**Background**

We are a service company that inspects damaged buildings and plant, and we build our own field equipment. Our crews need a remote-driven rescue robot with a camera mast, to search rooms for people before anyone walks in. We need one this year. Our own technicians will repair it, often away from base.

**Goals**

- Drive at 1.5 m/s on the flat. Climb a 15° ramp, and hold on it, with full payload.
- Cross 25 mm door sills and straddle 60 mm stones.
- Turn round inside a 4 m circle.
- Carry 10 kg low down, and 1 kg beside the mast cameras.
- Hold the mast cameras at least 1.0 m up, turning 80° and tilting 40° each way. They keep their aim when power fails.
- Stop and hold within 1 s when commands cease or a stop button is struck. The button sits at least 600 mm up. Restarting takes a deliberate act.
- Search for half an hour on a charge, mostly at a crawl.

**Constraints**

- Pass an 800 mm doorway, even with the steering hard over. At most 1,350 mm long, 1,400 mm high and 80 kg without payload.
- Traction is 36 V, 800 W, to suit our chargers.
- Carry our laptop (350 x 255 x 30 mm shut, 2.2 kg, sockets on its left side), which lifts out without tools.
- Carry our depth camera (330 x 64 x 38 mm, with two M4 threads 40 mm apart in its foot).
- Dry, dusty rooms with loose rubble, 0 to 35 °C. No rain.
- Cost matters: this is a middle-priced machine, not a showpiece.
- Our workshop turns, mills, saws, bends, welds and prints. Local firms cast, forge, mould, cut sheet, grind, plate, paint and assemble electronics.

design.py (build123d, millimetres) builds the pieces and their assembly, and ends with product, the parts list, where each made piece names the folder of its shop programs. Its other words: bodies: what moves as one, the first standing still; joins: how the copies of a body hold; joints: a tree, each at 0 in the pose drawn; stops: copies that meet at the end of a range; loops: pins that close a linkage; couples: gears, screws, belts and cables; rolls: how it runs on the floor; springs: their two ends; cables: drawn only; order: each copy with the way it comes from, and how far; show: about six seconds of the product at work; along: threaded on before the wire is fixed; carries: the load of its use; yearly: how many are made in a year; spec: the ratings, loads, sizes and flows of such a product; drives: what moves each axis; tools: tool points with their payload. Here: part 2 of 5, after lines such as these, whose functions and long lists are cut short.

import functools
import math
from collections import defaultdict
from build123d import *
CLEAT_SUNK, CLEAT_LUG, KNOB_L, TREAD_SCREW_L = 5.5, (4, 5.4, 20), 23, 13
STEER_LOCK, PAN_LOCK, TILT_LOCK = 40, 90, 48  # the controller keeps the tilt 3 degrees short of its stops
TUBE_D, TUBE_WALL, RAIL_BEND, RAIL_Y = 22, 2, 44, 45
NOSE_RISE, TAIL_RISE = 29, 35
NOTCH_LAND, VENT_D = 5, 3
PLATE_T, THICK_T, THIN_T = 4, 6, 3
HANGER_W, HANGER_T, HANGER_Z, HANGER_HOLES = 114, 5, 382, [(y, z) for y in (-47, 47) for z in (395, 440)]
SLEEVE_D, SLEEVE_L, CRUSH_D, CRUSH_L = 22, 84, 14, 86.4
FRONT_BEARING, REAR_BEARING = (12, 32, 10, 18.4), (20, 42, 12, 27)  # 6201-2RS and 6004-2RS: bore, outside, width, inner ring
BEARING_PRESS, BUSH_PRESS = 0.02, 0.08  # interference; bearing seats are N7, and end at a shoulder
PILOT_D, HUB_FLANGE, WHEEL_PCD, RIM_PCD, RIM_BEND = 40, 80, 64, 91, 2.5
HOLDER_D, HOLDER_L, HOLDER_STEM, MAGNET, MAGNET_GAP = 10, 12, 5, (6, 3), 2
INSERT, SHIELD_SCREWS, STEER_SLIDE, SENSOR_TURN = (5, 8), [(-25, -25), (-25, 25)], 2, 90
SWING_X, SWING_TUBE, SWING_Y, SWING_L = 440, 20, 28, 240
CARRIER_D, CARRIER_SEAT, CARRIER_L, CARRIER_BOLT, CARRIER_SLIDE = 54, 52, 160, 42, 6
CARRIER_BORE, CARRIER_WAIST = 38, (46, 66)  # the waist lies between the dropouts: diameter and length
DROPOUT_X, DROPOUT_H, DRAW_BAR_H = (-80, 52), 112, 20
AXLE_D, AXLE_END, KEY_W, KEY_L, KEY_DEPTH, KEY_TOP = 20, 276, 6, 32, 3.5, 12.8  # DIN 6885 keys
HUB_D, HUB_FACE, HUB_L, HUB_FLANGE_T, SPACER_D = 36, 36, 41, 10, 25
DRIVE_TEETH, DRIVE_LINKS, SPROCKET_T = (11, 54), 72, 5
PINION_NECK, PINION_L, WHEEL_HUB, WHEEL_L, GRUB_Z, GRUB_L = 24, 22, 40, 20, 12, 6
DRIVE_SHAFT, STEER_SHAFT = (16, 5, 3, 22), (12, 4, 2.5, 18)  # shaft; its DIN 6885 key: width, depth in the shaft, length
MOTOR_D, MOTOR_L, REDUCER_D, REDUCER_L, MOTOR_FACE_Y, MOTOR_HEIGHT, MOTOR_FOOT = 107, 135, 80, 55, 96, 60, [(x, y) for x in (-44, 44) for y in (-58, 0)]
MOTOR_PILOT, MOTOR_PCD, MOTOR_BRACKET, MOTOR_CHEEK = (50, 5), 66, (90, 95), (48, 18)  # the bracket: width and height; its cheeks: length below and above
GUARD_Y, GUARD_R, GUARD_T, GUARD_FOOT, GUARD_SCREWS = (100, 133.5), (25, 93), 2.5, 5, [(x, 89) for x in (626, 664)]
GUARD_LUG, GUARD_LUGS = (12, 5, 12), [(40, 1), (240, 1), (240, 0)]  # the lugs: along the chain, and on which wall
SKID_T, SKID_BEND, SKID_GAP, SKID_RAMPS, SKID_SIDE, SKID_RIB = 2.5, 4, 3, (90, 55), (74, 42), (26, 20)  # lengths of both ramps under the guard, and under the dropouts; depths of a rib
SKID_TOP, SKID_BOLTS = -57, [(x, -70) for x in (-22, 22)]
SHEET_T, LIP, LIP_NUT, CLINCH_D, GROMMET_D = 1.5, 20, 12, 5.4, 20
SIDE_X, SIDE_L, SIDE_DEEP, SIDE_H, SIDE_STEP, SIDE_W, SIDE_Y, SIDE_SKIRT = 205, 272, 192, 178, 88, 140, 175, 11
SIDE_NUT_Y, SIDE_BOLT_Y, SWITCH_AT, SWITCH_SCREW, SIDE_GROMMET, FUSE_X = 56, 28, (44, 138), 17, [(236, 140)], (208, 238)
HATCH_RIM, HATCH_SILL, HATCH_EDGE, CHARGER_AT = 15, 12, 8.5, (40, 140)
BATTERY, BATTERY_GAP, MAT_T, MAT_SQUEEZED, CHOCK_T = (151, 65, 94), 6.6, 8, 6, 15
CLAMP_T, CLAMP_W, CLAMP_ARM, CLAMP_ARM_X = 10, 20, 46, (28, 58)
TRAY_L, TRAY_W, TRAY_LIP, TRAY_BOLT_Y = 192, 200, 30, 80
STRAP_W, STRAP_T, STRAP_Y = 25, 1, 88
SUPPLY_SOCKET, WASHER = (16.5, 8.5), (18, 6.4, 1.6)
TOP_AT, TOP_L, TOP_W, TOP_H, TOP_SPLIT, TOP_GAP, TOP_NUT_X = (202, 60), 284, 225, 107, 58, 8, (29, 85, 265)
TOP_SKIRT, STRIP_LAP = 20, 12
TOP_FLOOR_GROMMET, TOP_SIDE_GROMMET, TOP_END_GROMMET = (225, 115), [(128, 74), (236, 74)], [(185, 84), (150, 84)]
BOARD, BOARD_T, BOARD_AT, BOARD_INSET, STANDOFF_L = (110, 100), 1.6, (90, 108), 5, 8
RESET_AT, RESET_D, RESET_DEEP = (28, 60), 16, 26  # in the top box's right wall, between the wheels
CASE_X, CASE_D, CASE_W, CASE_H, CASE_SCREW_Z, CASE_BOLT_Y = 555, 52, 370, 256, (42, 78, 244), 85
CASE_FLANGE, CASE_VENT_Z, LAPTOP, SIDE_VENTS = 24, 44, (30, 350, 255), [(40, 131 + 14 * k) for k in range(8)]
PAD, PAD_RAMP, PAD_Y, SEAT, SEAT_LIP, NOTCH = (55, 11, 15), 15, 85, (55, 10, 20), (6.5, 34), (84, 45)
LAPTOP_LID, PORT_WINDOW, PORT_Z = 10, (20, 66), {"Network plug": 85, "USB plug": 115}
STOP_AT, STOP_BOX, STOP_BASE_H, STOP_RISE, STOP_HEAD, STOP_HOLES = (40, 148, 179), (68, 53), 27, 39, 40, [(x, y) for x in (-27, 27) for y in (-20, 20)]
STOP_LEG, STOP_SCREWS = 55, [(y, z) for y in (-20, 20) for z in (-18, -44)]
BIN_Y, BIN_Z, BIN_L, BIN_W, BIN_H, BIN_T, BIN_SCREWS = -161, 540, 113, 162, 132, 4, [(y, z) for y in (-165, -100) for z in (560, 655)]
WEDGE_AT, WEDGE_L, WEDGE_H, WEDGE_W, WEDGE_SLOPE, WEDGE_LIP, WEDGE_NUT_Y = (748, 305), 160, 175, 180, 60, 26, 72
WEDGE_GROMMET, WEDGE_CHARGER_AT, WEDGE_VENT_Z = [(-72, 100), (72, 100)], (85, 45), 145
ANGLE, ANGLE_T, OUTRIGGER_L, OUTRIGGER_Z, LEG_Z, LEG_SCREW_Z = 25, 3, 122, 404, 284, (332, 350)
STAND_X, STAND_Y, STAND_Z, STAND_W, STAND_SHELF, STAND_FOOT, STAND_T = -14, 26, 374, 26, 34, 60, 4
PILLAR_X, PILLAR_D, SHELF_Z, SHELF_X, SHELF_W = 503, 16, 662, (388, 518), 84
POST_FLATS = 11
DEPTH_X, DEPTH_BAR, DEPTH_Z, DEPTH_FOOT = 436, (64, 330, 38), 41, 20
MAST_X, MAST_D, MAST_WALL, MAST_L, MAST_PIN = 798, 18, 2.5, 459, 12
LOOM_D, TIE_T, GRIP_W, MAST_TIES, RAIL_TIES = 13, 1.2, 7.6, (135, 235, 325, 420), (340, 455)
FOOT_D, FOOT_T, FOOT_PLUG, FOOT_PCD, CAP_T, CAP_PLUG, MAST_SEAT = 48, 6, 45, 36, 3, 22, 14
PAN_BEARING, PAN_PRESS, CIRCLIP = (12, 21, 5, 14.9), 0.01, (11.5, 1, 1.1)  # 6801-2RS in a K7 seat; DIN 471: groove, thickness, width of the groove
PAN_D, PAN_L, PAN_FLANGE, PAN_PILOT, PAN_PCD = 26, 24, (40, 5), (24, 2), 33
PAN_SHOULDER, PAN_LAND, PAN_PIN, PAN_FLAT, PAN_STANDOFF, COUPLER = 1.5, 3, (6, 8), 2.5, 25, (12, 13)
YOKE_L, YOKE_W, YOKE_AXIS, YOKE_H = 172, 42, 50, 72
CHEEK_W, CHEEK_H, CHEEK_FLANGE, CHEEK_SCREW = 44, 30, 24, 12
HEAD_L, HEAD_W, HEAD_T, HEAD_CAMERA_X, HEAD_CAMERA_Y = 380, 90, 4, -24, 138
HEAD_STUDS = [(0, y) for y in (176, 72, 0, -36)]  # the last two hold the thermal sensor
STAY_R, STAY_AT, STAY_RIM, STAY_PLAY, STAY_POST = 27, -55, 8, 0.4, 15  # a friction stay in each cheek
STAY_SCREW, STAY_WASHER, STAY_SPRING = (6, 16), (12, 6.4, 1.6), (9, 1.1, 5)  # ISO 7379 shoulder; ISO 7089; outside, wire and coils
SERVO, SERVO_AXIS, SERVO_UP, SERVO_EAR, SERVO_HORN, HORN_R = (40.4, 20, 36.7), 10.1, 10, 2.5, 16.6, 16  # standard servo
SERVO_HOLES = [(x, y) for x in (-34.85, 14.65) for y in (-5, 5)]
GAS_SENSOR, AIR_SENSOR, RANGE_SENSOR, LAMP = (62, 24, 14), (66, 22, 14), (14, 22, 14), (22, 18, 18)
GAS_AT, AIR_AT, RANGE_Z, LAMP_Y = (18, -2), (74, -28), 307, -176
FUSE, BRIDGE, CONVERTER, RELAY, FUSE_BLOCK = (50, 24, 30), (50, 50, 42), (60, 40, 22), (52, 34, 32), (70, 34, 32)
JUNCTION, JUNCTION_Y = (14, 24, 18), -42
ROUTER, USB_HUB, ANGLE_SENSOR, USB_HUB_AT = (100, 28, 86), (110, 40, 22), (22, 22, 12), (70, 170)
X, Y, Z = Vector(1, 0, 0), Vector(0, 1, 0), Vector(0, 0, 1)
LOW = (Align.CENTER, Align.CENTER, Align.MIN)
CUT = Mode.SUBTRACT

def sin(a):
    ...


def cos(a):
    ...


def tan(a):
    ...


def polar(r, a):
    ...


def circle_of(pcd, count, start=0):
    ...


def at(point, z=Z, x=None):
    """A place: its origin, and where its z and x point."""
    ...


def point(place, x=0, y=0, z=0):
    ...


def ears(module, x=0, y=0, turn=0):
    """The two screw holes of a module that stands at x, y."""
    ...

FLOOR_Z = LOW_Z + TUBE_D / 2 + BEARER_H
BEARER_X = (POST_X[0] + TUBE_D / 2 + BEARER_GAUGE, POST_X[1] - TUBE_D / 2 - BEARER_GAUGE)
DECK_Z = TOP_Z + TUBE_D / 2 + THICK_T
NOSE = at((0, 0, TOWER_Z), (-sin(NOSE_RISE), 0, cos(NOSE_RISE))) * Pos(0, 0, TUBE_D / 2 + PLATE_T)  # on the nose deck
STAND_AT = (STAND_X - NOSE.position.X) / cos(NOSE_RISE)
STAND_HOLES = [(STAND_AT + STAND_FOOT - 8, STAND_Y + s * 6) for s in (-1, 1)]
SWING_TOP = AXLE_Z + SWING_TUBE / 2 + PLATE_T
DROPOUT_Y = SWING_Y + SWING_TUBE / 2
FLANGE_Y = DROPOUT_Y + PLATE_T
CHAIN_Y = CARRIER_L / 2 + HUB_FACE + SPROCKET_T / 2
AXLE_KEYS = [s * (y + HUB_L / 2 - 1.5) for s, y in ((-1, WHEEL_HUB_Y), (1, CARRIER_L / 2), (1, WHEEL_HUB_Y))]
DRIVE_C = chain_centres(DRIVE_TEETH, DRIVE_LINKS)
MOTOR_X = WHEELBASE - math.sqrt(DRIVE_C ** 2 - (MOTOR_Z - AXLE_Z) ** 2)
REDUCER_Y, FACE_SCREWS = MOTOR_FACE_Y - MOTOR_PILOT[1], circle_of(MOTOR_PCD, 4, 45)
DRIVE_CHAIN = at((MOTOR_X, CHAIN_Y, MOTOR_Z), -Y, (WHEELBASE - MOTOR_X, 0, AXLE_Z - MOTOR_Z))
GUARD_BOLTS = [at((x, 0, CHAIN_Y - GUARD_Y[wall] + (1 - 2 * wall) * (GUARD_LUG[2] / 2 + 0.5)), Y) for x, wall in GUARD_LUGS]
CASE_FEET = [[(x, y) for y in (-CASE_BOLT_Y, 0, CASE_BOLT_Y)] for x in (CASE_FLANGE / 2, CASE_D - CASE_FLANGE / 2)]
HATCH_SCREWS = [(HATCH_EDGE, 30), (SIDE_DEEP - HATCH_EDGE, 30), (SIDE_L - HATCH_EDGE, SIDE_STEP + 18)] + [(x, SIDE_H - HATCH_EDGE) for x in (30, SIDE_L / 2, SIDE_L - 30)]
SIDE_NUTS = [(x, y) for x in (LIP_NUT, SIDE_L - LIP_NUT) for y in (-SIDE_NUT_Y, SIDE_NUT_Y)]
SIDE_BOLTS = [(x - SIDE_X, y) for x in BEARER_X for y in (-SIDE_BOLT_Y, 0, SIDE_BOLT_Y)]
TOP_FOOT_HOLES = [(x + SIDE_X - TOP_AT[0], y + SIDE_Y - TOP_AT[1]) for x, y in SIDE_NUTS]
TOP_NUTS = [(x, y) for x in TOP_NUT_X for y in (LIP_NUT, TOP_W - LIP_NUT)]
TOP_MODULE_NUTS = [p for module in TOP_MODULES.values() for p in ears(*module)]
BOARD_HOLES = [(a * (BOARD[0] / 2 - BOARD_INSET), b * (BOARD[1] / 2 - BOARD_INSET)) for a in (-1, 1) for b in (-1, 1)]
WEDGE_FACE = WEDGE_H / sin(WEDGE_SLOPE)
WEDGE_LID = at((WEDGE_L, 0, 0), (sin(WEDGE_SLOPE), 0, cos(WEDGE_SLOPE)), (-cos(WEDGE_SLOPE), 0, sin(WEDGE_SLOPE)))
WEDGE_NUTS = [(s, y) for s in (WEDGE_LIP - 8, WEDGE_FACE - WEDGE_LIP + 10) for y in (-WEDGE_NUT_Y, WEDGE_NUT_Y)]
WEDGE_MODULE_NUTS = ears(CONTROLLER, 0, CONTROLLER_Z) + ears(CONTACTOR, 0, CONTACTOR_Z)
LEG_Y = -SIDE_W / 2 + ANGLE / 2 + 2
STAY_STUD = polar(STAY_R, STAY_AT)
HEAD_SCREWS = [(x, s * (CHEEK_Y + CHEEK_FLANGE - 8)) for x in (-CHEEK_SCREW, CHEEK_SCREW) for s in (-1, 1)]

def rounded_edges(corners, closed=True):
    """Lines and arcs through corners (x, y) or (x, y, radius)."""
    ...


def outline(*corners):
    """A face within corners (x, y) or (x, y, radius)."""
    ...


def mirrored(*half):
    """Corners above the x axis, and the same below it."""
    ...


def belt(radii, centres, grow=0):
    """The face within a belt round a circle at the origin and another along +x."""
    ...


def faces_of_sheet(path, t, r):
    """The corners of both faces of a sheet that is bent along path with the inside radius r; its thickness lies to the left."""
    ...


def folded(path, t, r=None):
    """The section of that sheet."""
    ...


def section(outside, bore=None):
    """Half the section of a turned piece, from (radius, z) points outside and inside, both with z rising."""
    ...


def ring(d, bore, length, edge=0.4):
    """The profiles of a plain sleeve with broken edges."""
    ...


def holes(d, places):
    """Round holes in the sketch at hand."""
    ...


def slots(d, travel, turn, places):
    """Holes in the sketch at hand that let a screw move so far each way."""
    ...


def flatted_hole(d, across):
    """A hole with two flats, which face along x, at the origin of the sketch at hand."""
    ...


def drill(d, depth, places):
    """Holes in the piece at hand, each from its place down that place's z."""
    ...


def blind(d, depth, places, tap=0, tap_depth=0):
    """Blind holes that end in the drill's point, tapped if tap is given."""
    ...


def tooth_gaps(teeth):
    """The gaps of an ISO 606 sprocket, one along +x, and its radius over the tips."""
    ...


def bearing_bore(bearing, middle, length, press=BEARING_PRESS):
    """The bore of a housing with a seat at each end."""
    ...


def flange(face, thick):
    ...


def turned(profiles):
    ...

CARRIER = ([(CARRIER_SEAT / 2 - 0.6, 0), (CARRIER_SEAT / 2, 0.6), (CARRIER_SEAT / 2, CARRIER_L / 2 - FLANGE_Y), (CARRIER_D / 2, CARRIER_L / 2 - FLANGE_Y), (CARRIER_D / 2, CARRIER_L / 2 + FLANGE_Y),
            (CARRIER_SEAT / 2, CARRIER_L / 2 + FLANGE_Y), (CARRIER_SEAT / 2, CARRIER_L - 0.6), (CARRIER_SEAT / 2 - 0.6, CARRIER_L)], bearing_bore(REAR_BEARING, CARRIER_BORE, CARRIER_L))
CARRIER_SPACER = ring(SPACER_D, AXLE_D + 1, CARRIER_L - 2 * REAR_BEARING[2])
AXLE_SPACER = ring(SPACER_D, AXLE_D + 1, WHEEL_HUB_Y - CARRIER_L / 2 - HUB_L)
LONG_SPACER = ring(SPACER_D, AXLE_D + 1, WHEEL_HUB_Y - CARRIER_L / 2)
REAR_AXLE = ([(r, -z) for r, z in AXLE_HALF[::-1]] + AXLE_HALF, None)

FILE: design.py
AXLE_HUB = ([(REAR_BEARING[3] / 2, 0), (REAR_BEARING[3] / 2, 2), (HUB_D / 2, 4), (HUB_D / 2, HUB_FACE - HUB_FLANGE_T), *flange(HUB_FACE, HUB_FLANGE_T), (PILOT_D / 2 - 0.1, HUB_L - 0.6), (PILOT_D / 2 - 0.7, HUB_L)],
            [(AXLE_D / 2 + 0.02, 0), (AXLE_D / 2 + 0.02, HUB_L - 0.5), (AXLE_D / 2 + 0.52, HUB_L)])
CARRIER_BOLTS = [(0, s * CARRIER_BOLT) for s in (-1, 1)]
EYE_T = 8
EYE_Y = DROPOUT_Y - EYE_T / 2


def make_swing_tube():
    with BuildPart() as tube:
        with BuildSketch(Plane.YZ.offset(NOTCH_LAND)):
            RectangleRounded(SWING_TUBE, SWING_TUBE, 3)
            RectangleRounded(SWING_TUBE - 2 * TUBE_WALL, SWING_TUBE - 2 * TUBE_WALL, 3 - TUBE_WALL, mode=CUT)
        extrude(amount=SWING_L - NOTCH_LAND)
        drill(SLEEVE_D + 0.25, SWING_TUBE, [at((0, SWING_TUBE / 2, 0), Y)])
    return tube.part


def make_motor_plate():
    """Ties the swing arm's tubes together; carries motor, motor bracket, guard and shock. Its origin lies under the motor's axis."""
    back, edge = SWING_X + SWING_L - 2 - MOTOR_X, GUARD_Y[0] - 1
    with BuildPart() as plate:
        with BuildSketch():
            add(outline((-56, -72, 8), (56, -72, 8), (72, -SWING_Y, 8), (back, -SWING_Y, 4), (back, SWING_Y, 4), (72, SWING_Y, 4), (72, 56, 8), (back - 4, 76, 8), (back - 4, edge, 6), (-56, edge, 6)))
            with Locations((0, 60)):
                RectangleRounded(68, 42, 8, mode=CUT)
            with Locations((0, 0), (0, -52)):
                RectangleRounded(60, 22, 6, mode=CUT)
            holes(6.6, MOTOR_FOOT)
            holes(5.5, [(x - MOTOR_X, y) for x, y in GUARD_SCREWS])
        extrude(amount=PLATE_T)
    return plate.part


def make_motor_bracket():
    """Takes the chain's pull at the reducer's pilot, next to the pinion. The motor's foot sets the height, so the holes are slots. Its origin lies under the reducer's face."""
    (wide, high), (long, short) = MOTOR_BRACKET, MOTOR_CHEEK
    with BuildPart() as bracket:
        with BuildSketch():
            add(folded([(wide / 2, THIN_T - long), (wide / 2, THIN_T), (-wide / 2, THIN_T), (-wide / 2, THIN_T - long)], THIN_T))
        extrude(amount=high)
        with BuildSketch(Plane.YZ):
            add(outline((THIN_T - long, 8), (THIN_T - short, high), (THIN_T - long, high)))
        extrude(amount=wide / 2, both=True, mode=CUT)
        with BuildSketch(Plane.XZ), Locations((0, MOTOR_HEIGHT)):
            SlotCenterToCenter(1, MOTOR_PILOT[0] + 0.2, rotation=90)
            with Locations(*FACE_SCREWS):
                SlotCenterToCenter(1, 6.6, rotation=90)
        extrude(amount=-THIN_T, mode=CUT)
    return bracket.part


def make_skid_dropout():
    """The carrier slides in it to tension the chain, and the skid hangs below. Its origin is the axle."""
    (front, back), top, (bolt, z) = DROPOUT_X, DROPOUT_H / 2, SKID_BOLTS[1]
    with BuildPart() as plate:
        with BuildSketch():
            add(outline((back, top, 2), (-24, top, 12), (front + 25, 6, 4), (front, 6, 2), (front, -6, 2), (front + 25, -6, 4), (-bolt - 12, z - 13, 10), (bolt + 12, z - 13, 10), (back, -top, 2)))
            with Locations((40 - CARRIER_SLIDE, 0)):
                SlotCenterToCenter(80, CARRIER_D + 0.6, mode=CUT)
            slots(8.5, CARRIER_SLIDE, 0, CARRIER_BOLTS)
            holes(8.5, SKID_BOLTS)
        extrude(amount=PLATE_T)
    return plate.part


SKID_R = GUARD_R[1] + GUARD_T + SKID_GAP
SKID_CORNER = SKID_R * tan(22.5)
SKID_LUG_Y = (-DROPOUT_Y, FLANGE_Y)  # the left face of each, as for the ribs
SKID_RIB_Y = (GUARD_Y[0] - SKID_GAP - SKID_T, GUARD_Y[1] + SKID_GAP)


def on_ramp(side, length, rise=0):
    """A place so far up the skid's front (-1) or back (1) ramp, and so high over it."""
    return side * (SKID_CORNER + (length - rise) * cos(45)), (length + rise) * sin(45) - SKID_R


def make_skid():
    """A trough under both dropouts, which reaches out under the chain guard and takes the stones there, with a ramp each way; it bears 3 kN. Its origin is the axle."""
    left, shoe, right = SKID_LUG_Y[0] - 4, SKID_RIB_Y[0] - 4, SKID_RIB_Y[1] + SKID_T + 4
    with BuildPart() as skid:
        with BuildSketch(Plane.XZ.offset(-right)):
            add(folded([on_ramp(1, SKID_RAMPS[1]), on_ramp(1, 0), on_ramp(-1, 0), on_ramp(-1, SKID_RAMPS[0])], SKID_T, SKID_BEND))
        extrude(amount=right - left)
        for s, ramp, short in zip((-1, 1), SKID_RAMPS, SKID_SIDE):
            with BuildSketch(Plane((s * SKID_CORNER, 0, -SKID_R), x_dir=(s, 0, 1), z_dir=(-1, 0, s))):
                add(outline((short, left), (short, SWING_Y, 40), (ramp, shoe), (ramp, left)))
            extrude(amount=2 * SKID_T, both=True, mode=CUT)
        drill(12, SKID_T, [(0, y, -SKID_R) for y in (0, (FLANGE_Y + shoe) / 2)])  # drains
    return skid.part


def make_skid_rib():
    """Stands in the skid on each side of the chain guard, and backs both ramps to their tips."""
    (front, back), (deep, shallow) = SKID_RAMPS, SKID_RIB
    with BuildPart() as rib:
        with BuildSketch():
            add(outline(on_ramp(-1, front), (*on_ramp(-1, 0), SKID_BEND), (*on_ramp(1, 0), SKID_BEND), on_ramp(1, back), (*on_ramp(1, back, 8), 4),
                        (SKID_CORNER - 10, shallow - SKID_R, 20), (10 - SKID_CORNER, deep - SKID_R, 20), (*on_ramp(-1, front, 8), 4)))
        extrude(amount=SKID_T)
    return rib.part


def make_skid_lug():
    """Stands in the skid, and is bolted to a dropout."""
    (front, back), end = SKID_SIDE, SKID_BOLTS[1][0] + 12
    with BuildPart() as lug:
        with BuildSketch():
            add(outline(on_ramp(-1, front), (*on_ramp(-1, 0), SKID_BEND), (*on_ramp(1, 0), SKID_BEND), on_ramp(1, back), (*on_ramp(1, back, 4), 3), (end, SKID_TOP, 10), (-end, SKID_TOP, 12),
                        (-SKID_CORNER - 14, SKID_TOP - 6, 12), (*on_ramp(-1, front, 6), 3)))
            holes(8.5, SKID_BOLTS)
        extrude(amount=THIN_T)
    return lug.part


def make_draw_bar():
    with BuildPart() as bar:
        with BuildSketch():
            RectangleRounded(2 * FLANGE_Y - 1, DRAW_BAR_H, 3)
            holes(6.6, [(s * EYE_Y, 0) for s in (-1, 1)])
        extrude(amount=PLATE_T)
    return bar.part


def make_carrier():
    with BuildPart() as carrier:
        revolve(section(*CARRIER), Axis.Z)
        with BuildSketch(Plane.XZ), Locations((CARRIER_WAIST[0] / 2, CARRIER_L / 2)):
            Rectangle(CARRIER_D / 2, CARRIER_WAIST[1], align=(Align.MIN, Align.CENTER))
        revolve(axis=Axis.Z, mode=CUT)
    return carrier.part


FLANGE_LOBE = [(-16, CARRIER_BOLT + 12, 12), (-38, 14, 30), (-38, -14, 30), (-16, -CARRIER_BOLT - 12, 12)]


def make_carrier_flange():
    with BuildPart() as plate:
        with BuildSketch():
            add(outline(*FLANGE_LOBE, *[(-x, -y, r) for x, y, r in FLANGE_LOBE]))
            holes(CARRIER_SEAT + 0.3, [(0, 0)])
            holes(8.5, CARRIER_BOLTS)
        extrude(amount=THICK_T)
    return plate.part


def make_carrier_spacer():
    return turned(CARRIER_SPACER)


def make_axle_spacer():
    return turned(AXLE_SPACER)


def make_long_spacer():
    return turned(LONG_SPACER)


def make_rear_axle():
    """Threaded M16 at both ends."""
    with BuildPart() as axle:
        revolve(section(*REAR_AXLE), Axis.Z)
        with BuildSketch(Plane((AXLE_D / 2 - KEY_DEPTH, 0, 0), x_dir=Z, z_dir=X)):
            with Locations(*[(z, 0) for z in AXLE_KEYS]):
                SlotOverall(KEY_L, KEY_W)
        extrude(amount=KEY_W, mode=CUT)
    return axle.part


def make_axle_hub():
    """Carries a wheel or the sprocket."""
    with BuildPart() as hub:
        revolve(section(*AXLE_HUB), Axis.Z)
        with Locations((KEY_TOP / 2, 0, 0)):
            Box(KEY_TOP, KEY_W, HUB_L, align=LOW, mode=CUT)
        drill(8, HUB_FLANGE_T, [(x, y, HUB_FACE) for x, y in circle_of(WHEEL_PCD, 4, 45)])
    return hub.part


def make_axle_sprocket():
    gaps, tips = tooth_gaps(DRIVE_TEETH[1])
    with BuildPart() as sprocket:
        with BuildSketch():
            Circle(tips)
            add(gaps, mode=CUT)
            holes(PILOT_D + 0.1, [(0, 0)])
            holes(8.5, circle_of(WHEEL_PCD, 4, 45))
            holes(30, circle_of(114, 8))
        extrude(amount=SPROCKET_T)
    return sprocket.part


def chain_guard(half):
    """The upper (1) or lower (-1) half of the case round the drive chain. Its origin is the pinion; the axle lies along +x."""
    inboard, outboard = (CHAIN_Y - y for y in GUARD_Y)
    with BuildPart() as guard:
        with BuildSketch(Plane.XY.offset(outboard)):
            add(belt(GUARD_R, DRIVE_C, GUARD_T))
        extrude(amount=inboard - outboard)
        with BuildSketch(Plane.XY.offset(outboard + GUARD_T)):
            add(belt(GUARD_R, DRIVE_C))
        extrude(amount=inboard - outboard - 2 * GUARD_T, mode=CUT)
        drill(DRIVE_SHAFT[0] + 2 * GRUB_L + 4, GUARD_T, [(0, 0, inboard)])
        drill(HUB_D + 2 * CARRIER_SLIDE + 2, GUARD_T, [(DRIVE_C, 0, inboard)])
        drill(SPACER_D + 2 * CARRIER_SLIDE + 2, GUARD_T, [(DRIVE_C, 0, outboard + GUARD_T)])
        with Locations(*GUARD_BOLTS):
            Box(GUARD_LUG[0], GUARD_LUG[2] + 2, 2 * GUARD_LUG[1])
            Cylinder(2.25, 2 * GUARD_LUG[1], mode=CUT)
        split(bisect_by=Plane.XZ, keep=Keep.BOTTOM if half > 0 else Keep.TOP)
        if half < 0:  # the foot, under the motor plate
            (near, y), (far, _) = GUARD_SCREWS
            with Locations(DRIVE_CHAIN.inverse() * Pos((near + far) / 2, y, SWING_TOP - PLATE_T - GUARD_FOOT / 2)):
                Box(far - near + 16, 2 * (GUARD_Y[0] + 1 - y), GUARD_FOOT)
            drill(5.5, GUARD_FOOT, [DRIVE_CHAIN.inverse() * Pos(*p, SWING_TOP - PLATE_T) for p in GUARD_SCREWS])
    return guard.part


def make_upper_guard():
    return chain_guard(1)


def make_lower_guard():
    return chain_guard(-1)


# ---- Side boxes; the origin lies under the middle of the front wall
SIDE_PATH = [(0, SIDE_H), (0, 0), (SIDE_DEEP, 0), (SIDE_DEEP, SIDE_STEP), (SIDE_L, SIDE_STEP), (SIDE_L, SIDE_H)]


def side_tub(side):
    """Front, floor, step and back of a side box, with a lip at each end."""
    y, z = side * SWITCH_AT[0], SWITCH_AT[1]
    with BuildPart() as tub:
        with BuildSketch(Plane.XZ):
            add(folded([(LIP, SIDE_H), *SIDE_PATH, (SIDE_L - LIP, SIDE_H)], SHEET_T))
        extrude(amount=SIDE_W / 2 - SHEET_T, both=True)
        with BuildSketch(Plane.XY.offset(SIDE_H)):
            with Locations((LIP, 0)):
                RectangleRounded(25, 2 * SIDE_BOLT_Y + 20, 4)  # way for the screws below
        extrude(amount=-SHEET_T, mode=CUT)
        drill(CLINCH_D, SHEET_T, [(*p, SIDE_H) for p in SIDE_NUTS] + [(*p, SIDE_STEP + SHEET_T) for x in FUSE_X[side < 0:] for p in ears(FUSE, x, 0, 90)])
        drill(6.6, SHEET_T, [(*p, SHEET_T) for p in SIDE_BOLTS])
        drill(20, SHEET_T, [at((0, y, z), -X)])
        drill(4.5, SHEET_T, [at((0, y, z + s * SWITCH_SCREW), -X) for s in (-1, 1)])
        drill(GROMMET_D, SHEET_T, [at((0, -y, z), -X)])
        if side < 0:
            drill(CLINCH_D, SHEET_T, [at((SIDE_L, LEG_Y, h - FLOOR_Z), X) for h in LEG_SCREW_Z])
        else:
            with Locations((SIDE_L, *CHARGER_AT)):
                Box(2 * SHEET_T, SUPPLY_SOCKET[0] + 0.5, SUPPLY_SOCKET[1] + 0.5, mode=CUT)
            drill(4.5, SHEET_T, [at((SIDE_L, CHARGER_AT[0] + s * SWITCH_SCREW, CHARGER_AT[1]), X) for s in (-1, 1)])
    return tub.part


def make_left_tub():
    return side_tub(-1)


def make_right_tub():
    return side_tub(1)


def side_wall(d=0, places=(), window=None):
    with BuildPart() as wall:
        with BuildSketch():
            add(outline(*faces_of_sheet([(LIP, SIDE_H), *SIDE_PATH, (SIDE_L - LIP, SIDE_H)], SHEET_T, SHEET_T)[0][1:-1]))
            if places:
                holes(d, places)
            if window:
                add(outline(*[(*corner, 5) for corner in window]), mode=CUT)
        extrude(amount=SHEET_T)
    return wall.part


def make_outer_wall():
    return side_wall()


def make_inner_wall():
    return side_wall(GROMMET_D, SIDE_GROMMET)


def make_hatch_wall():
    """The top box covers the right side box, so its batteries and fuses are changed through this wall"""
    back, deep, step, top = SIDE_L - HATCH_RIM, SIDE_DEEP - HATCH_RIM, SIDE_STEP + HATCH_RIM, SIDE_H - HATCH_RIM
    return side_wall(CLINCH_D, HATCH_SCREWS, [(HATCH_RIM, HATCH_SILL), (deep, HATCH_SILL), (deep, step), (back, step), (back, top), (HATCH_RIM, top)])


def make_hatch():
    return side_wall(4.5, HATCH_SCREWS)


def make_side_lid():
    edge = -SIDE_W / 2 - 2 * SHEET_T
    with BuildPart() as lid:
        with BuildSketch(Plane.YZ):
            add(folded([(SIDE_W / 2, SHEET_T), (edge, SHEET_T), (edge, SHEET_T - SIDE_SKIRT)], SHEET_T))
        extrude(amount=SIDE_L)
        fillet(lid.edges().filter_by(Axis.Z).group_by(Axis.Y)[-1], 3)
        drill(4.5, SHEET_T, [(*p, SHEET_T) for p in SIDE_NUTS])
    return lid.part


def make_battery_mat():
    """The clamp squeezes it by a quarter."""
    with BuildPart() as mat:
        with BuildSketch():
            RectangleRounded(BATTERY[0] - 2, BATTERY[1] - 2, 4)
        extrude(amount=MAT_T)
    return mat.part


CLAMP_BOLTS = [(s * (BEARER_X[1] - BEARER_X[0]) / 2, 0) for s in (-1, 1)]


def make_battery_chock():
    """Fills the box before, behind and between two batteries."""
    with BuildPart() as chock:
        with BuildSketch():
            Rectangle(SIDE_DEEP - 2 * SHEET_T - 0.4, 2 * BATTERY[1] + BATTERY_GAP)
            with Locations(*[(0, s * (BATTERY[1] + BATTERY_GAP / 2)) for s in (-1, 1)]):
                RectangleRounded(BATTERY[0] + 0.2, 2 * BATTERY[1], 2, mode=CUT)
            holes(12, [(x, y) for x, _ in CLAMP_BOLTS for y in (-SIDE_BOLT_Y, 0, SIDE_BOLT_Y)])
        extrude(amount=CHOCK_T)
    return chock.part


def make_battery_clamp():
    """An insulating bar, screwed down on two pillars; it runs between the terminals, and its arms reach over both batteries."""
    end, (near, far) = CLAMP_BOLTS[1][0] + WASHER[0] / 2, CLAMP_ARM_X
    with BuildPart() as bar:
        with BuildSketch():
            add(outline(*mirrored((end, CLAMP_W / 2, 4), (far, CLAMP_W / 2, 6), (far, CLAMP_ARM, 6), (near, CLAMP_ARM, 6), (near, CLAMP_W / 2, 6), (-end, CLAMP_W / 2, 4))))
            holes(6.6, CLAMP_BOLTS)
        extrude(amount=CLAMP_T)
    return bar.part


TRAY_BOLTS = [(x, y) for x, _ in CLAMP_BOLTS for y in (-TRAY_BOLT_Y, TRAY_BOLT_Y)]


def make_payload_tray():
    """Lies on both bearers, between the side boxes; its lips keep the load from sliding off. Its origin lies under its middle."""
    with BuildPart() as tray:
        for plane, half, across in ((Plane.XZ, TRAY_L / 2, TRAY_W / 2), (Plane.YZ, TRAY_W / 2, TRAY_L / 2)):
            with BuildSketch(plane):
                add(folded([(-half, TRAY_LIP), (-half, 0), (half, 0), (half, TRAY_LIP)], SHEET_T))
            extrude(amount=across - 3 * SHEET_T, both=True)
        drill(6.6, SHEET_T, [(*p, SHEET_T) for p in TRAY_BOLTS])
        with BuildSketch():  # slots for the strap
            with Locations((0, -STRAP_Y), (0, STRAP_Y)):
                RectangleRounded(STRAP_W + 4, 4, 1)
        extrude(amount=SHEET_T, mode=CUT)
    return tray.part


def make_load_strap():
    """Runs under the tray's floor and up through its slots, and closes with hook and loop. It is drawn flat, as it lies without a load; its origin is the tray's."""
    with BuildPart() as strap:
        with BuildSketch(Plane.YZ), Locations((0, SHEET_T / 2)):
            Rectangle(2 * STRAP_Y + STRAP_T, SHEET_T + 2 * STRAP_T)
            Rectangle(2 * STRAP_Y - STRAP_T, SHEET_T, mode=CUT)
        extrude(amount=STRAP_W / 2, both=True)
    return strap.part


def angle_bar(length):
    """Aluminium angle along z, with its corner on the axis and its legs along +x and +y."""
    with BuildPart() as bar:
        with BuildSketch():
            add(outline((0, 0), (ANGLE, 0), (ANGLE, ANGLE_T), (ANGLE_T, ANGLE_T), (ANGLE_T, ANGLE), (0, ANGLE)))
        extrude(amount=length)
    return bar.part


LEG_L = OUTRIGGER_Z - ANGLE_T - LEG_Z
LEG_BOX_HOLES = [(0, LEG_Y + SIDE_W / 2, z - LEG_Z) for z in LEG_SCREW_Z]
LEG_BOLTS = [(x, 0, z) for x, z in ears(RANGE_SENSOR, ANGLE / 2 + 1, RANGE_Z - LEG_Z, 90)] + [(10, 0, LEG_L - 6), (19, 0, LEG_L - 16)]
BAR_HOLES = [(0, OUTRIGGER_Z - LEG_Z - z, OUTRIGGER_L - x) for x, _, z in LEG_BOLTS[2:]]


def make_outrigger_leg():
    with BuildPart() as leg:
        add(angle_bar(LEG_L))
        drill(4.5, ANGLE_T, [at(p, -X) for p in LEG_BOX_HOLES] + [at(p, -Y) for p in LEG_BOLTS])
    return leg.part


def make_outrigger_bar():
    with BuildPart() as bar:
        add(angle_bar(OUTRIGGER_L))
        drill(4.5, ANGLE_T, [at(p, -X) for p in BAR_HOLES])
    return bar.part


# ---- Top box; the origin is its front left corner, below
TOP_GROMMETS = [at((*TOP_FLOOR_GROMMET, SHEET_T)), *[at((TOP_L, *p), X) for p in TOP_END_GROMMET], *[at((x, 0, z), -Y) for x, z in TOP_SIDE_GROMMET]]
RESET = at((RESET_AT[0], TOP_W, RESET_AT[1]), Y)


def make_top_box():
    zone = 2 * SHEET_T
    with BuildPart() as box:
        with BuildSketch(Plane.YZ.offset(zone)):
            add(folded([(LIP, TOP_H), (0, TOP_H), (0, 0), (TOP_W, 0), (TOP_W, TOP_H), (TOP_W - LIP, TOP_H)], SHEET_T))
        extrude(amount=TOP_L - 2 * zone)
        with BuildSketch(Plane.XZ.offset(-zone - SHEET_T)):
            add(folded([(0, TOP_H), (0, 0), (TOP_L, 0), (TOP_L, TOP_H)], SHEET_T))
        extrude(amount=2 * (zone + SHEET_T) - TOP_W)
        with BuildSketch(Plane.YZ, Plane.YZ.offset(TOP_L - SHEET_T)):  # the end walls close the corners
            with Locations((0, zone + 1)):
                Rectangle(TOP_W, TOP_H - zone - 1, align=Align.MIN)
        extrude(amount=SHEET_T)
        drill(CLINCH_D, SHEET_T, [(*p, TOP_H) for p in TOP_NUTS] + [(*p, SHEET_T) for p in TOP_MODULE_NUTS])
        drill(4.5, SHEET_T, [(*p, SHEET_T) for p in TOP_FOOT_HOLES])
        drill(4.2, SHEET_T, [(BOARD_AT[0] + x, BOARD_AT[1] + y, SHEET_T) for x, y in BOARD_HOLES])
        drill(GROMMET_D, SHEET_T, TOP_GROMMETS)
        drill(RESET_D + 0.2, SHEET_T, [RESET])
        with BuildSketch(Plane.XZ.offset(-TOP_W)):  # vents
            with Locations((TOP_L / 2, TOP_H / 2)), GridLocations(16, 0, 12, 1):
                SlotOverall(44, 4, rotation=90)
        extrude(amount=SHEET_T, mode=CUT)
    return box.part


def make_front_lid():
    edge = -2 * SHEET_T
    with BuildPart() as lid:
        with BuildSketch(Plane.XZ):
            add(folded([(TOP_SPLIT, SHEET_T), (edge, SHEET_T), (edge, SHEET_T - TOP_SKIRT)], SHEET_T))
        extrude(amount=-TOP_W)
        fillet(lid.edges().filter_by(Axis.Z).group_by(Axis.X)[-1], 3)
        drill(4.5, SHEET_T, [(x, y, SHEET_T) for x, y in TOP_NUTS if x < TOP_SPLIT])
    return lid.part


def make_main_lid():
    front = TOP_SPLIT + TOP_GAP
    with BuildPart() as lid:
        with BuildSketch():
            with Locations(((front + TOP_L) / 2, TOP_W / 2)):
                RectangleRounded(TOP_L - front, TOP_W, 3)
            holes(4.5, [p for p in TOP_NUTS if p[0] > front])
        extrude(amount=SHEET_T)
    return lid.part


def make_lid_strip():
    """Closes the seam between the lids from below, from lip to lip of the box"""
    with BuildPart() as strip:
        with BuildSketch():
            RectangleRounded(TOP_GAP + 2 * STRIP_LAP, TOP_W - 2 * LIP - 1, 2)
        extrude(amount=SHEET_T)
    return strip.part


def make_control_board():
    with BuildPart() as board:
        with BuildSketch():
            Rectangle(*BOARD)
            holes(3.2, BOARD_HOLES)
        extrude(amount=BOARD_T)
    return board.part


# ---- Laptop case and bin; the case's origin lies under the middle of its front
CASE_SCREWS = [(CASE_D - LIP_NUT, s * CASE_W / 2, z) for s in (-1, 1) for z in CASE_SCREW_Z]
LAPTOP_Z, PORT_X = SHEET_T + SEAT[1], -LAPTOP_LID / 2
STOP_NUTS = [at((CASE_D, STOP_AT[1] + y, STOP_AT[2] + z), X) for y, z in STOP_SCREWS]


def side_vents():
    """A row of slots through the left wall of the case at hand."""
    slot = Face(Wire(rounded_edges([(a * 5, b * 2.5, 2.4) for a, b in ((-1, -1), (1, -1), (1, 1), (-1, 1))])))
    extrude([Plane.XZ.offset(CASE_W / 2) * (Pos(*p) * slot) for p in SIDE_VENTS], amount=2 * SHEET_T, dir=Y, mode=CUT)


def make_case_front():
    zone = 2 * SHEET_T
    with BuildPart() as front:
        with BuildSketch(Plane.XY.offset(zone)):
            add(folded([(CASE_D, CASE_W / 2), (0, CASE_W / 2), (0, -CASE_W / 2), (CASE_D, -CASE_W / 2)], SHEET_T))
        extrude(amount=CASE_H - zone)
        with BuildSketch(Plane.XZ):
            add(folded([(0, CASE_H), (0, 0), (CASE_FLANGE, 0)], SHEET_T))
        extrude(amount=CASE_W / 2 - zone - SHEET_T, both=True)
        drill(4.5, SHEET_T, [at(p, (0, p[1], 0)) for p in CASE_SCREWS])
        drill(5.5, SHEET_T, [(*p, SHEET_T) for p in CASE_FEET[0]])
        side_vents()
        with BuildSketch(Plane.XZ.offset(-CASE_W / 2)):  # window for the laptop's sockets
            with Locations((CASE_D / 2 + PORT_X, LAPTOP_Z + sum(PORT_Z.values()) / 2)):
                RectangleRounded(*PORT_WINDOW, 5)
        extrude(amount=SHEET_T, mode=CUT)
    return front.part

def make_case_back():
    half = CASE_W / 2 - SHEET_T
    with BuildPart() as back:
        with BuildSketch(Plane.XY.offset(2 * SHEET_T)):
            add(folded([(CASE_D - LIP, -half), (CASE_D, -half), (CASE_D, half), (CASE_D - LIP, half)], SHEET_T))
        extrude(amount=CASE_H - 2 * SHEET_T)
        with BuildSketch(Plane.XZ):
            add(folded([(CASE_D - CASE_FLANGE, 0), (CASE_D, 0), (CASE_D, CASE_H)], SHEET_T))
        extrude(amount=half - 3 * SHEET_T, both=True)
        with BuildSketch(Plane.YZ.offset(CASE_D)):  # vents, and a notch for the hand that draws the laptop
            with Locations((0, CASE_VENT_Z)), GridLocations(24, 0, 12, 1):
                SlotOverall(40, 6, rotation=90)
            with Locations((0, CASE_H)):
                RectangleRounded(NOTCH[0], 2 * NOTCH[1], 20)
        extrude(amount=-SHEET_T, mode=CUT)
        side_vents()
        drill(5.5, SHEET_T, [(*p, SHEET_T) for p in CASE_FEET[1]])
        drill(CLINCH_D, 2 * SHEET_T, [at(p, (0, p[1], 0)) for p in CASE_SCREWS] + [at((CASE_D, *p), X) for p in ears(USB_HUB, *USB_HUB_AT, 90)] + STOP_NUTS)
        drill(4.5, SHEET_T, [at((CASE_D, y, z - DECK_Z), X) for y, z in BIN_SCREWS])
    return back.part


def make_laptop_pad():
    """The laptop comes down its ramp, at +x, and squeezes it by 1.5: the four pads grip with about 40 N."""
    length, high, wide = PAD
    with BuildPart() as pad:
        with BuildSketch():
            add(outline((-length / 2, 0), (length / 2, 0), (length / 2, high / 3), (length / 2 - PAD_RAMP, high, 8), (-length / 2, high, 2)))
        extrude(amount=wide)
    return pad.part


def make_laptop_mat():
    """One under each corner of the laptop, whose exhaust lies free between them; its lip centres the laptop. The origin lies under the laptop's edge."""
    (length, high, wide), (lip, top) = SEAT, SEAT_LIP
    with BuildPart() as mat:
        with BuildSketch():
            add(outline((-length, 0), (lip, 0), (lip, top), (lip - 2, top), (0.3, top - 8), (0.3, high), (-length, high, 2)))
        extrude(amount=wide)
    return mat.part


def make_stop_bracket():
    """Holds the stop button high behind the laptop case, where a hand strikes it from above. Its origin is the top of its corner"""
    with BuildPart() as bracket:
        with BuildSketch(Plane.XZ):
            add(folded([(STOP_AT[0] + STOP_BOX[0] / 2, 0), (0, 0), (0, -STOP_LEG)], THIN_T))
        extrude(amount=STOP_BOX[0] / 2, both=True)
        fillet(bracket.edges().filter_by(Axis.Z).group_by(Axis.X)[-1] + bracket.edges().filter_by(Axis.X).group_by(Axis.Z)[0], 5)
        drill(4.5, THIN_T, [at((STOP_AT[0] + x, y, 0)) for x, y in STOP_HOLES] + [at((0, *p), -X) for p in STOP_SCREWS])
    return bracket.part


def bin_panel(width, height, screws=()):
    with BuildPart() as panel:
        with BuildSketch():
            Rectangle(width, height)
            if screws:
                holes(4.5, screws)
        extrude(amount=BIN_T)
    return panel.part


def make_bin_floor():
    return bin_panel(BIN_L - 2 * BIN_T, BIN_W - 2 * BIN_T, ears(ROUTER, 0, 0, 90))


def make_bin_side():
    return bin_panel(BIN_L, BIN_H)


def make_bin_front():
    return bin_panel(BIN_W - 2 * BIN_T, BIN_H, [(y - BIN_Y, z - BIN_Z - BIN_H / 2) for y, z in BIN_SCREWS])


def make_bin_back():
    return bin_panel(BIN_W - 2 * BIN_T, BIN_H)


# ---- Wedge box; the origin lies under the middle of its front
WEDGE_PATH = [(WEDGE_L - s * cos(WEDGE_SLOPE), s * sin(WEDGE_SLOPE)) for s in (WEDGE_FACE - WEDGE_LIP, WEDGE_FACE, 0, WEDGE_LIP)]
WEDGE_PATH[2:2] = [(0, WEDGE_H), (0, 0)]


def make_wedge_tub():
    with BuildPart() as tub:
        with BuildSketch(Plane.XZ):
            add(folded(WEDGE_PATH, SHEET_T))
        extrude(amount=WEDGE_W / 2 - SHEET_T, both=True)
        drill(CLINCH_D, SHEET_T, [WEDGE_LID * Pos(*p) for p in WEDGE_NUTS] + [at((0, *p), -X) for p in WEDGE_MODULE_NUTS])
        drill(5.5, SHEET_T, [at((0, y, z - WEDGE_AT[1]), -X) for y, z in HANGER_HOLES])
        drill(GROMMET_D, SHEET_T, [at((0, *p), -X) for p in WEDGE_GROMMET])
        with BuildSketch():  # air comes in through the floor and leaves under the tail, where nothing falls in
            with Locations((WEDGE_L / 2, 0)), GridLocations(14, 0, 5, 1):
                SlotOverall(100, 4, rotation=90)
        extrude(amount=SHEET_T, mode=CUT)
        with BuildSketch(Plane.YZ):
            with Locations((0, WEDGE_VENT_Z)), GridLocations(9, 0, 7, 1):
                SlotOverall(18, 4, rotation=90)
        extrude(amount=SHEET_T, mode=CUT)
    return tub.part


def wedge_wall(socket):
    with BuildPart() as wall:
        with BuildSketch():
            add(outline(*faces_of_sheet(WEDGE_PATH, SHEET_T, SHEET_T)[0][1:-1]))
            if socket:  # for charging
                holes(20, [WEDGE_CHARGER_AT])
                holes(4.5, [(WEDGE_CHARGER_AT[0] + s * SWITCH_SCREW, WEDGE_CHARGER_AT[1]) for s in (-1, 1)])
        extrude(amount=SHEET_T)
    return wall.part


def make_left_wedge_wall():
    return wedge_wall(False)


def make_right_wedge_wall():
    return wedge_wall(True)


def make_wedge_lid():
    with BuildPart() as lid:
        with BuildSketch():
            with Locations((WEDGE_FACE / 2, 0)):
                RectangleRounded(WEDGE_FACE - 4, WEDGE_W, 4)
            holes(4.5, WEDGE_NUTS)
        extrude(amount=SHEET_T)
    return lid.part


# ---- Camera mounts
STAND_H = STAND_Z - point(NOSE, STAND_AT).Z
STAND_CAMERA = 15 - STAND_SHELF
CAMERA_POST_L = SHELF_Z - DECK_Z
POST_TAP, POST_ENDS = 16, (0.5 - THICK_T, CAMERA_POST_L + PLATE_T - 0.5)
PLUG_R = MAST_SEAT / 2 - 0.02
MAST_FOOT = ([(FOOT_D / 2, 0), (FOOT_D / 2, FOOT_T - 0.4), (FOOT_D / 2 - 0.4, FOOT_T), (PLUG_R, FOOT_T), (PLUG_R, FOOT_T + FOOT_PLUG - 1), (PLUG_R - 1, FOOT_T + FOOT_PLUG)], None)
MAST_PINS = (FOOT_PLUG / 2, MAST_L - MAST_PIN)
PAN_SEAT = CAP_T + PAN_SHOULDER  # heights over the mast's end
PAN_TOP = PAN_SEAT + PAN_L
PAN_PIN_Z = PAN_TOP + PAN_LAND
PAN_FACE = PAN_L - PAN_PILOT[1]
JOURNAL_R, SHOULDER_R, PIN_R = PAN_BEARING[0] / 2, PAN_BEARING[3] / 2, PAN_PIN[0] / 2 - 0.02
MAST_CAP = ([(PLUG_R - 1, -CAP_PLUG), (PLUG_R, 1 - CAP_PLUG), (PLUG_R, 0), (MAST_D / 2, 0), (MAST_D / 2, CAP_T), (SHOULDER_R, CAP_T), (SHOULDER_R, PAN_SEAT), (JOURNAL_R, PAN_SEAT),
             (JOURNAL_R, PAN_PIN_Z - 0.5), (JOURNAL_R - 0.5, PAN_PIN_Z), (PIN_R, PAN_PIN_Z), (PIN_R, PAN_PIN_Z + PAN_PIN[1] - 0.5), (PIN_R - 0.5, PAN_PIN_Z + PAN_PIN[1])], None)
PAN_HOUSING = ([(PAN_D / 2 - 0.4, 0), (PAN_D / 2, 0.4), (PAN_D / 2, PAN_FACE - PAN_FLANGE[1]), (PAN_FLANGE[0] / 2, PAN_FACE - PAN_FLANGE[1]), (PAN_FLANGE[0] / 2, PAN_FACE),
                (PAN_PILOT[0] / 2 - 0.15, PAN_FACE), (PAN_PILOT[0] / 2 - 0.15, PAN_L - 0.3), (PAN_PILOT[0] / 2 - 0.45, PAN_L)], bearing_bore(PAN_BEARING, 19, PAN_L, PAN_PRESS))
PAN_SPACER = ring(15, PAN_BEARING[0] + 0.2, PAN_L - 2 * PAN_BEARING[2], 0.2)
PAN_SCREWS = circle_of(PAN_PCD, 4, 45)
PAN_STUDS = [(y, -x) for x, y in SERVO_HOLES]  # the pan servo's holes, on the yoke


def make_nose_stand():
    """Holds the nose camera level. Its origin is its heel on the deck."""
    with BuildPart() as stand:
        with BuildSketch(Plane.XZ):
            add(folded([(-STAND_SHELF, STAND_H - STAND_T), (0, STAND_H - STAND_T), (0, 0), polar(STAND_FOOT, NOSE_RISE)], STAND_T))
        extrude(amount=STAND_W / 2, both=True)
        drill(5.5, STAND_T, [(STAND_CAMERA, 0, STAND_H)])
        drill(4.5, STAND_T, [Rot(0, -NOSE_RISE, 0) * Pos(s - STAND_AT, y - STAND_Y, STAND_T) for s, y in STAND_HOLES])
    return stand.part


def make_camera_post():
    """Two flats at each end key it to deck and shelf, so that the depth camera keeps its heading."""
    low, high = POST_ENDS
    with BuildPart() as post:
        with BuildSketch(Plane.XY.offset(low)):
            Circle(PILLAR_D / 2)
        extrude(amount=high - low)
        with Locations(*[(s * (POST_FLATS + PILLAR_D) / 2, 0, z) for s in (-1, 1) for z in (-PILLAR_D, CAMERA_POST_L)]):
            Box(PILLAR_D, PILLAR_D, PILLAR_D, align=LOW, mode=CUT)
        blind(5, POST_TAP + 4, [at((0, 0, low), -Z), at((0, 0, high))], 6, POST_TAP)
    return post.part


def make_camera_shelf():
    """Its origin is the post."""
    front, back = (x - PILLAR_X for x in SHELF_X)
    with BuildPart() as shelf:
        with BuildSketch():
            add(outline(*mirrored((back, 15, 10), (-24, SHELF_W / 2, 15), (front, SHELF_W / 2, 8))))
            flatted_hole(PILLAR_D + 0.2, POST_FLATS + 0.1)
            holes(4.5, [(DEPTH_X - PILLAR_X, s * DEPTH_FOOT) for s in (-1, 1)])
        extrude(amount=PLATE_T)
    return shelf.part


def make_mast_foot():
    with BuildPart() as foot:
        revolve(section(*MAST_FOOT), Axis.Z)
        drill(5.5, FOOT_T, [(x, y, FOOT_T) for x, y in circle_of(FOOT_PCD, 4, 45)])
        drill(4.2, MAST_D, [at((MAST_D / 2, 0, FOOT_T + MAST_PINS[0]), X)])
    return foot.part


def make_mast():
    """Reamed at both ends for the plugs of foot and cap, onto which the cross bolts draw it."""
    with BuildPart() as mast:
        with BuildSketch():
            Circle(MAST_D / 2)
            Circle(MAST_D / 2 - MAST_WALL, mode=CUT)
        extrude(amount=MAST_L)
        blind(MAST_SEAT, FOOT_PLUG + 3, [at((0, 0, 0), -Z)])
        blind(MAST_SEAT, CAP_PLUG + 3, [at((0, 0, MAST_L))])
        drill(4.2, MAST_D, [at((MAST_D / 2, 0, z), X) for z in MAST_PINS])
    return mast.part


def make_mast_cap():
    """The spindle on which the head turns in two ball bearings. The pin on top, with its flat, takes only the pan servo's torque. Its origin is the mast's end."""
    with BuildPart() as cap:
        revolve(section(*MAST_CAP), Axis.Z)
        with BuildSketch(Plane.XZ), Locations((CIRCLIP[0] / 2, PAN_TOP)):
            Rectangle(1, CIRCLIP[2], align=Align.MIN)
        revolve(axis=Axis.Z, mode=CUT)
        with Locations((PAN_FLAT + PAN_PIN[0] / 2, 0, PAN_PIN_Z + 1)):
            Box(PAN_PIN[0], PAN_PIN[0], PAN_PIN[1], align=LOW, mode=CUT)
        drill(4.2, MAST_D, [at((0, MAST_D / 2, -MAST_PIN), Y)])
    return cap.part


def make_pan_housing():
    """Holds the head's two bearings under the yoke; two holes clear the studs of the servo's standoffs."""
    with BuildPart() as housing:
        revolve(section(*PAN_HOUSING), Axis.Z)
        drill(3, PAN_FLANGE[1], [(*p, PAN_FACE) for p in PAN_SCREWS])
        drill(3.5, PAN_FLANGE[1], [(*p, PAN_FACE) for p in PAN_STUDS[2:]])
    return housing.part


def make_pan_spacer():
    return turned(PAN_SPACER)


def make_yoke():
    """Carries the three head servos. Its origin lies under it, on the pan axis."""
    with BuildPart() as yoke:
        with BuildSketch(Plane.YZ):
            add(folded([(-YOKE_L / 2, YOKE_H), (-YOKE_L / 2, 0), (YOKE_L / 2, 0), (YOKE_L / 2, YOKE_H)], THIN_T))
        extrude(amount=YOKE_W / 2, both=True)
        fillet(yoke.edges().filter_by(Axis.Y).group_by(Axis.Z)[-1], 8)
        for s in (-1, 1):
            with BuildSketch(Plane((0, s * YOKE_L / 2, YOKE_AXIS), x_dir=Z, z_dir=Y * s)):
                with Locations((SERVO_AXIS - SERVO[0] / 2, 0)):
                    RectangleRounded(SERVO[0] + 0.6, SERVO[1] + 0.6, 0.8)
                with Locations(*SERVO_HOLES):
                    Circle(1.5)
            extrude(amount=-THIN_T, mode=CUT)
            drill(5, THIN_T, [at((s * STAY_STUD[0], s * YOKE_L / 2, YOKE_AXIS + STAY_STUD[1]), Y * s)])
        for d, places in ((PAN_PILOT[0], [(0, 0)]), (3.4, PAN_SCREWS), (3, PAN_STUDS), (4.5, ears(JUNCTION, 0, JUNCTION_Y, 90))):
            drill(d, THIN_T, [(*p, THIN_T) for p in places])
    return yoke.part


def make_head_cheek():
    """Joins a tilt servo's horn, which is its origin, to the head plate. The stay's washers grip its quadrant, and the ends of the slot are the tilt's stops."""
    r, waist, half = STAY_R + STAY_RIM, CHEEK_H - 12, CHEEK_W / 2
    swing = TILT_LOCK - math.degrees(STAY_PLAY / 2 / STAY_R)
    with BuildPart() as cheek:
        with BuildSketch(Plane.YZ):
            add(folded([(CHEEK_FLANGE, CHEEK_H), (0, CHEEK_H), (0, waist)], THIN_T))
        extrude(amount=half, both=True)
        with BuildSketch(Plane.XZ):
            add(outline((-half, waist), (-half, -9, 6), (-12, -r, 8), (r, -r, r), (r, 4, 8), (half, waist)))
            SlotArc(Edge.make_three_point_arc(*[polar(STAY_R, STAY_AT + a) for a in (-swing, 0, swing)]), STAY_SCREW[0] + STAY_PLAY, mode=CUT)
        extrude(amount=-THIN_T)
        drill(3.4, THIN_T, [at((s * HORN_R, 0, 0), -Y) for s in (-1, 1)])
        drill(4.5, THIN_T, [(s * CHEEK_SCREW, CHEEK_FLANGE - 8, CHEEK_H) for s in (-1, 1)])
    return cheek.part


def make_head_plate():
    with BuildPart() as plate:
        with BuildSketch():
            RectangleRounded(HEAD_W, HEAD_L, 5)
            holes(4.5, ears(LAMP, 0, LAMP_Y) + HEAD_STUDS)
            slots(4.5, 1.2, 90, HEAD_SCREWS)  # they take up the sizes of yoke and servos
            holes(5.5, [(HEAD_CAMERA_X, s * HEAD_CAMERA_Y) for s in (-1, 1)])
        extrude(amount=HEAD_T)
    return plate.part


# ---- Bought pieces
ACROSS = {3: 5.5, 4: 7, 5: 8, 6: 10, 8: 13, 10: 16, 12: 18, 14: 21, 16: 24}  # hexagons, across flats
CAP_HEAD = {3: (5.5, 2.5), 4: (7, 3), 5: (8.5, 4), 6: (10, 5), 8: (13, 6), 14: (21, 12)}  # ISO 4762: head, key
BUTTON_HEAD = {3: (5.7, 2), 4: (7.6, 2.5), 5: (9.5, 3), 6: (10.5, 4), 8: (14, 5)}  # ISO 7380: head, key
LOCK_NUT = {4: (3.2, 5), 5: (4.7, 6.2), 6: (5.2, 7), 8: (6.8, 9.2), 10: (8.4, 11.4), 12: (10.8, 14.4), 14: (12.8, 17), 16: (14.8, 19.6)}  # about ISO 7040: hexagon, height


def shank(d, length):
    edge = min(0.12 * d, 0.6)
    return [(d / 2 - edge, -length), (d / 2, edge - length), (d / 2, 0)]


def hexagon(across, low, high, mode=Mode.ADD):
    face = Face(Wire.make_polygon([(*polar(across / 2 / cos(30), 60 * k), low) for k in range(6)]))
    extrude(face, amount=high - low, dir=Z, mode=mode)


def make_cap_screw(d, length):
    head, key = CAP_HEAD[d]
    with BuildPart() as screw:
        revolve(section([*shank(d, length), (head / 2, 0), (head / 2, 0.9 * d), (0.45 * head, d)]), Axis.Z)
        hexagon(key, 0.45 * d, d, CUT)
    return screw.part


def make_button_screw(d, length):
    head, key = BUTTON_HEAD[d]
    with BuildPart() as screw:
        revolve(section([*shank(d, length), (head / 2, 0), (head / 2, 0.3 * d, 0.3 * d), (0.65 * key, 0.55 * d)]), Axis.Z)
        hexagon(key, 0.22 * d, 0.55 * d, CUT)
    return screw.part


def make_hex_bolt(d, length):
    with BuildPart() as bolt:
        revolve(section(shank(d, length)), Axis.Z)
        hexagon(ACROSS[d], 0, 0.64 * d)
    return bolt.part


def make_shoulder_screw():
    """ISO 7379, M5; its shoulder stands on z = 0."""
    d, length = STAY_SCREW
    with BuildPart() as screw:
        revolve(section([*shank(5, 9.5), (d / 2, 0), (d / 2, length), (5, length), (5, length + 4), (4.5, length + 4.5)]), Axis.Z)
        hexagon(3, length + 2.1, length + 4.5, CUT)
    return screw.part


def make_set_screw(d, length):
    with BuildPart() as screw:
        revolve(section(shank(d, length)), Axis.Z)
        hexagon(d / 2, -0.4 * length, 0, CUT)
    return screw.part


def make_tread_screw():
    with BuildPart() as screw:
        revolve(section([(0.5, -TREAD_SCREW_L), (2.4, 3.8 - TREAD_SCREW_L), (2.4, 0), (4.55, 0), (4.55, 2.3), (3, 4)]), Axis.Z)
        with Locations((0, 0, 4)):
            Box(4.6, 1, 4, mode=CUT)
            Box(1, 4.6, 4, mode=CUT)
    return screw.part


def make_lock_nut(d):
    body, high = LOCK_NUT[d]
    with BuildPart() as nut:
        hexagon(ACROSS[d], 0, body)
        revolve(section([(0.47 * ACROSS[d], body), (0.47 * ACROSS[d], (body + high) / 2), (0.4 * ACROSS[d], high)]), Axis.Z)
        drill(d, high, [(0, 0, high)])
    return nut.part


def make_jam_nut(d):
    with BuildPart() as nut:
        hexagon(ACROSS[d], 0, d / 2)
        drill(d, d / 2, [(0, 0, d / 2)])
    return nut.part


def make_sleeve(d, bore, length):
    """A washer, a spacer or a standoff."""
    with BuildPart() as sleeve:
        Cylinder(d / 2, length, align=LOW)
        drill(bore, length, [(0, 0, length)])
    return sleeve.part


def make_standoff(d, length, stud=0):
    """A hexagon that is tapped above, and below too unless it has a stud there."""
    with BuildPart() as standoff:
        hexagon(ACROSS[d], 0, length)
        drill(d, 2 * d, [at((0, 0, length))])
        if stud:
            revolve(section(shank(d, stud)), Axis.Z)
        else:
            drill(d, 2 * d, [at((0, 0, 0), -Z)])
    return standoff.part


def make_circlip():
    r, lug = CIRCLIP[0] / 2, 3.2
    with BuildPart() as clip:
        with BuildSketch():
            with Locations((0, 0.4)):
                Circle(r + 1.4)
            with Locations((0, -r)):
                Rectangle(10, 2 * lug)
            Circle(r + lug, mode=Mode.INTERSECT)
            Circle(r, mode=CUT)
            Rectangle(3.3, 2 * r, align=(Align.CENTER, Align.MAX), mode=CUT)
            holes(1.7, [(s * 3.3, -6.5) for s in (-1, 1)])
        extrude(amount=CIRCLIP[1])
    return clip.part


def make_clinch_nut():
    return turned(([(CLINCH_D / 2, -0.9), (CLINCH_D / 2, 0), (3.95, 0), (3.95, 2)], [(2, -0.9), (2, 2)]))


def make_insert():
    d, length = INSERT
    return turned(([(d / 2, -length), (d / 2, 0)], [(2, -length), (2, 0)]))


def make_grommet():
    r = GROMMET_D / 2
    return turned(([(r, -SHEET_T - 2), (r + 1.2, -SHEET_T), (r, -SHEET_T), (r, 0), (r + 2.5, 0), (r + 2.5, 1), (r + 1.5, 2)], [(7.5, -SHEET_T - 2), (7.5, 2)]))


def make_tube_plug():
    r = TUBE_D / 2 - TUBE_WALL
    ribs = [p for z in (-9, -6, -3) for p in ((r - 0.6, z), (r + 0.25, z + 1.2), (r - 0.6, z + 1.6))]
    return turned(([*ribs, (r - 0.6, 0), (TUBE_D / 2, 0), (TUBE_D / 2, 1.2), (r, 2.4), (0, 2.4)], [(r - 1.8, -9), (r - 1.8, 1), (0, 1)]))


def make_cable_tie(tube, loom):
    """Round a tube, and the loom that lies along +x of it."""
    with BuildPart() as tie:
        with BuildSketch():
            add(belt((tube / 2, loom / 2), (tube + loom) / 2, TIE_T))
            add(belt((tube / 2, loom / 2), (tube + loom) / 2), mode=CUT)
            with Locations((0, tube / 2 + 2.2)):
                Rectangle(5, 4)
        extrude(amount=4.8)
    return tie.part


def make_cable_grip(bundle):
    """A heavy tie round the cables behind a grommet, which its head cannot pass."""
    with BuildPart() as tie:
        with BuildSketch():
            Circle(bundle / 2 + 1.3)
            with Locations((bundle / 2 + 5, 0)):
                Rectangle(10, 6)
                Rectangle(7.4, 3.4, mode=CUT)
            Circle(bundle / 2, mode=CUT)
        extrude(amount=GRIP_W)
    return tie.part


def make_magnet():
    return turned(([(MAGNET[0] / 2, 0), (MAGNET[0] / 2, MAGNET[1])], None))


def make_key(length):
    with BuildPart() as key:
        with BuildSketch():
            SlotOverall(length, KEY_W)
        extrude(amount=KEY_W)
    return key.part


def make_eye_bolt():
    """A chain adjuster: an eye for an M8 bolt along z, and an M6 shank along x."""
    with BuildPart() as bolt:
        Cylinder(8, EYE_T)
        Cylinder(3, 70, rotation=(0, 90, 0), align=LOW)
        Cylinder(4.2, EYE_T, mode=CUT)
    return bolt.part


def make_bush(sizes):
    bore, seat, length, rim, t = sizes
    seat += BUSH_PRESS
    return turned(([(seat / 2 - 0.4, t - length), (seat / 2, t - length + 0.8), (seat / 2, 0), (rim / 2, 0), (rim / 2, t)], [(bore / 2, t - length), (bore / 2, t - 0.3), (bore / 2 + 0.3, t)]))


def make_inner_ring(bearing):
    bore, _, w, d = bearing
    return turned(([(d / 2, 0), (d / 2, w)], [(bore / 2 + 0.3, 0), (bore / 2, 0.3), (bore / 2, w - 0.3), (bore / 2 + 0.3, w)]))
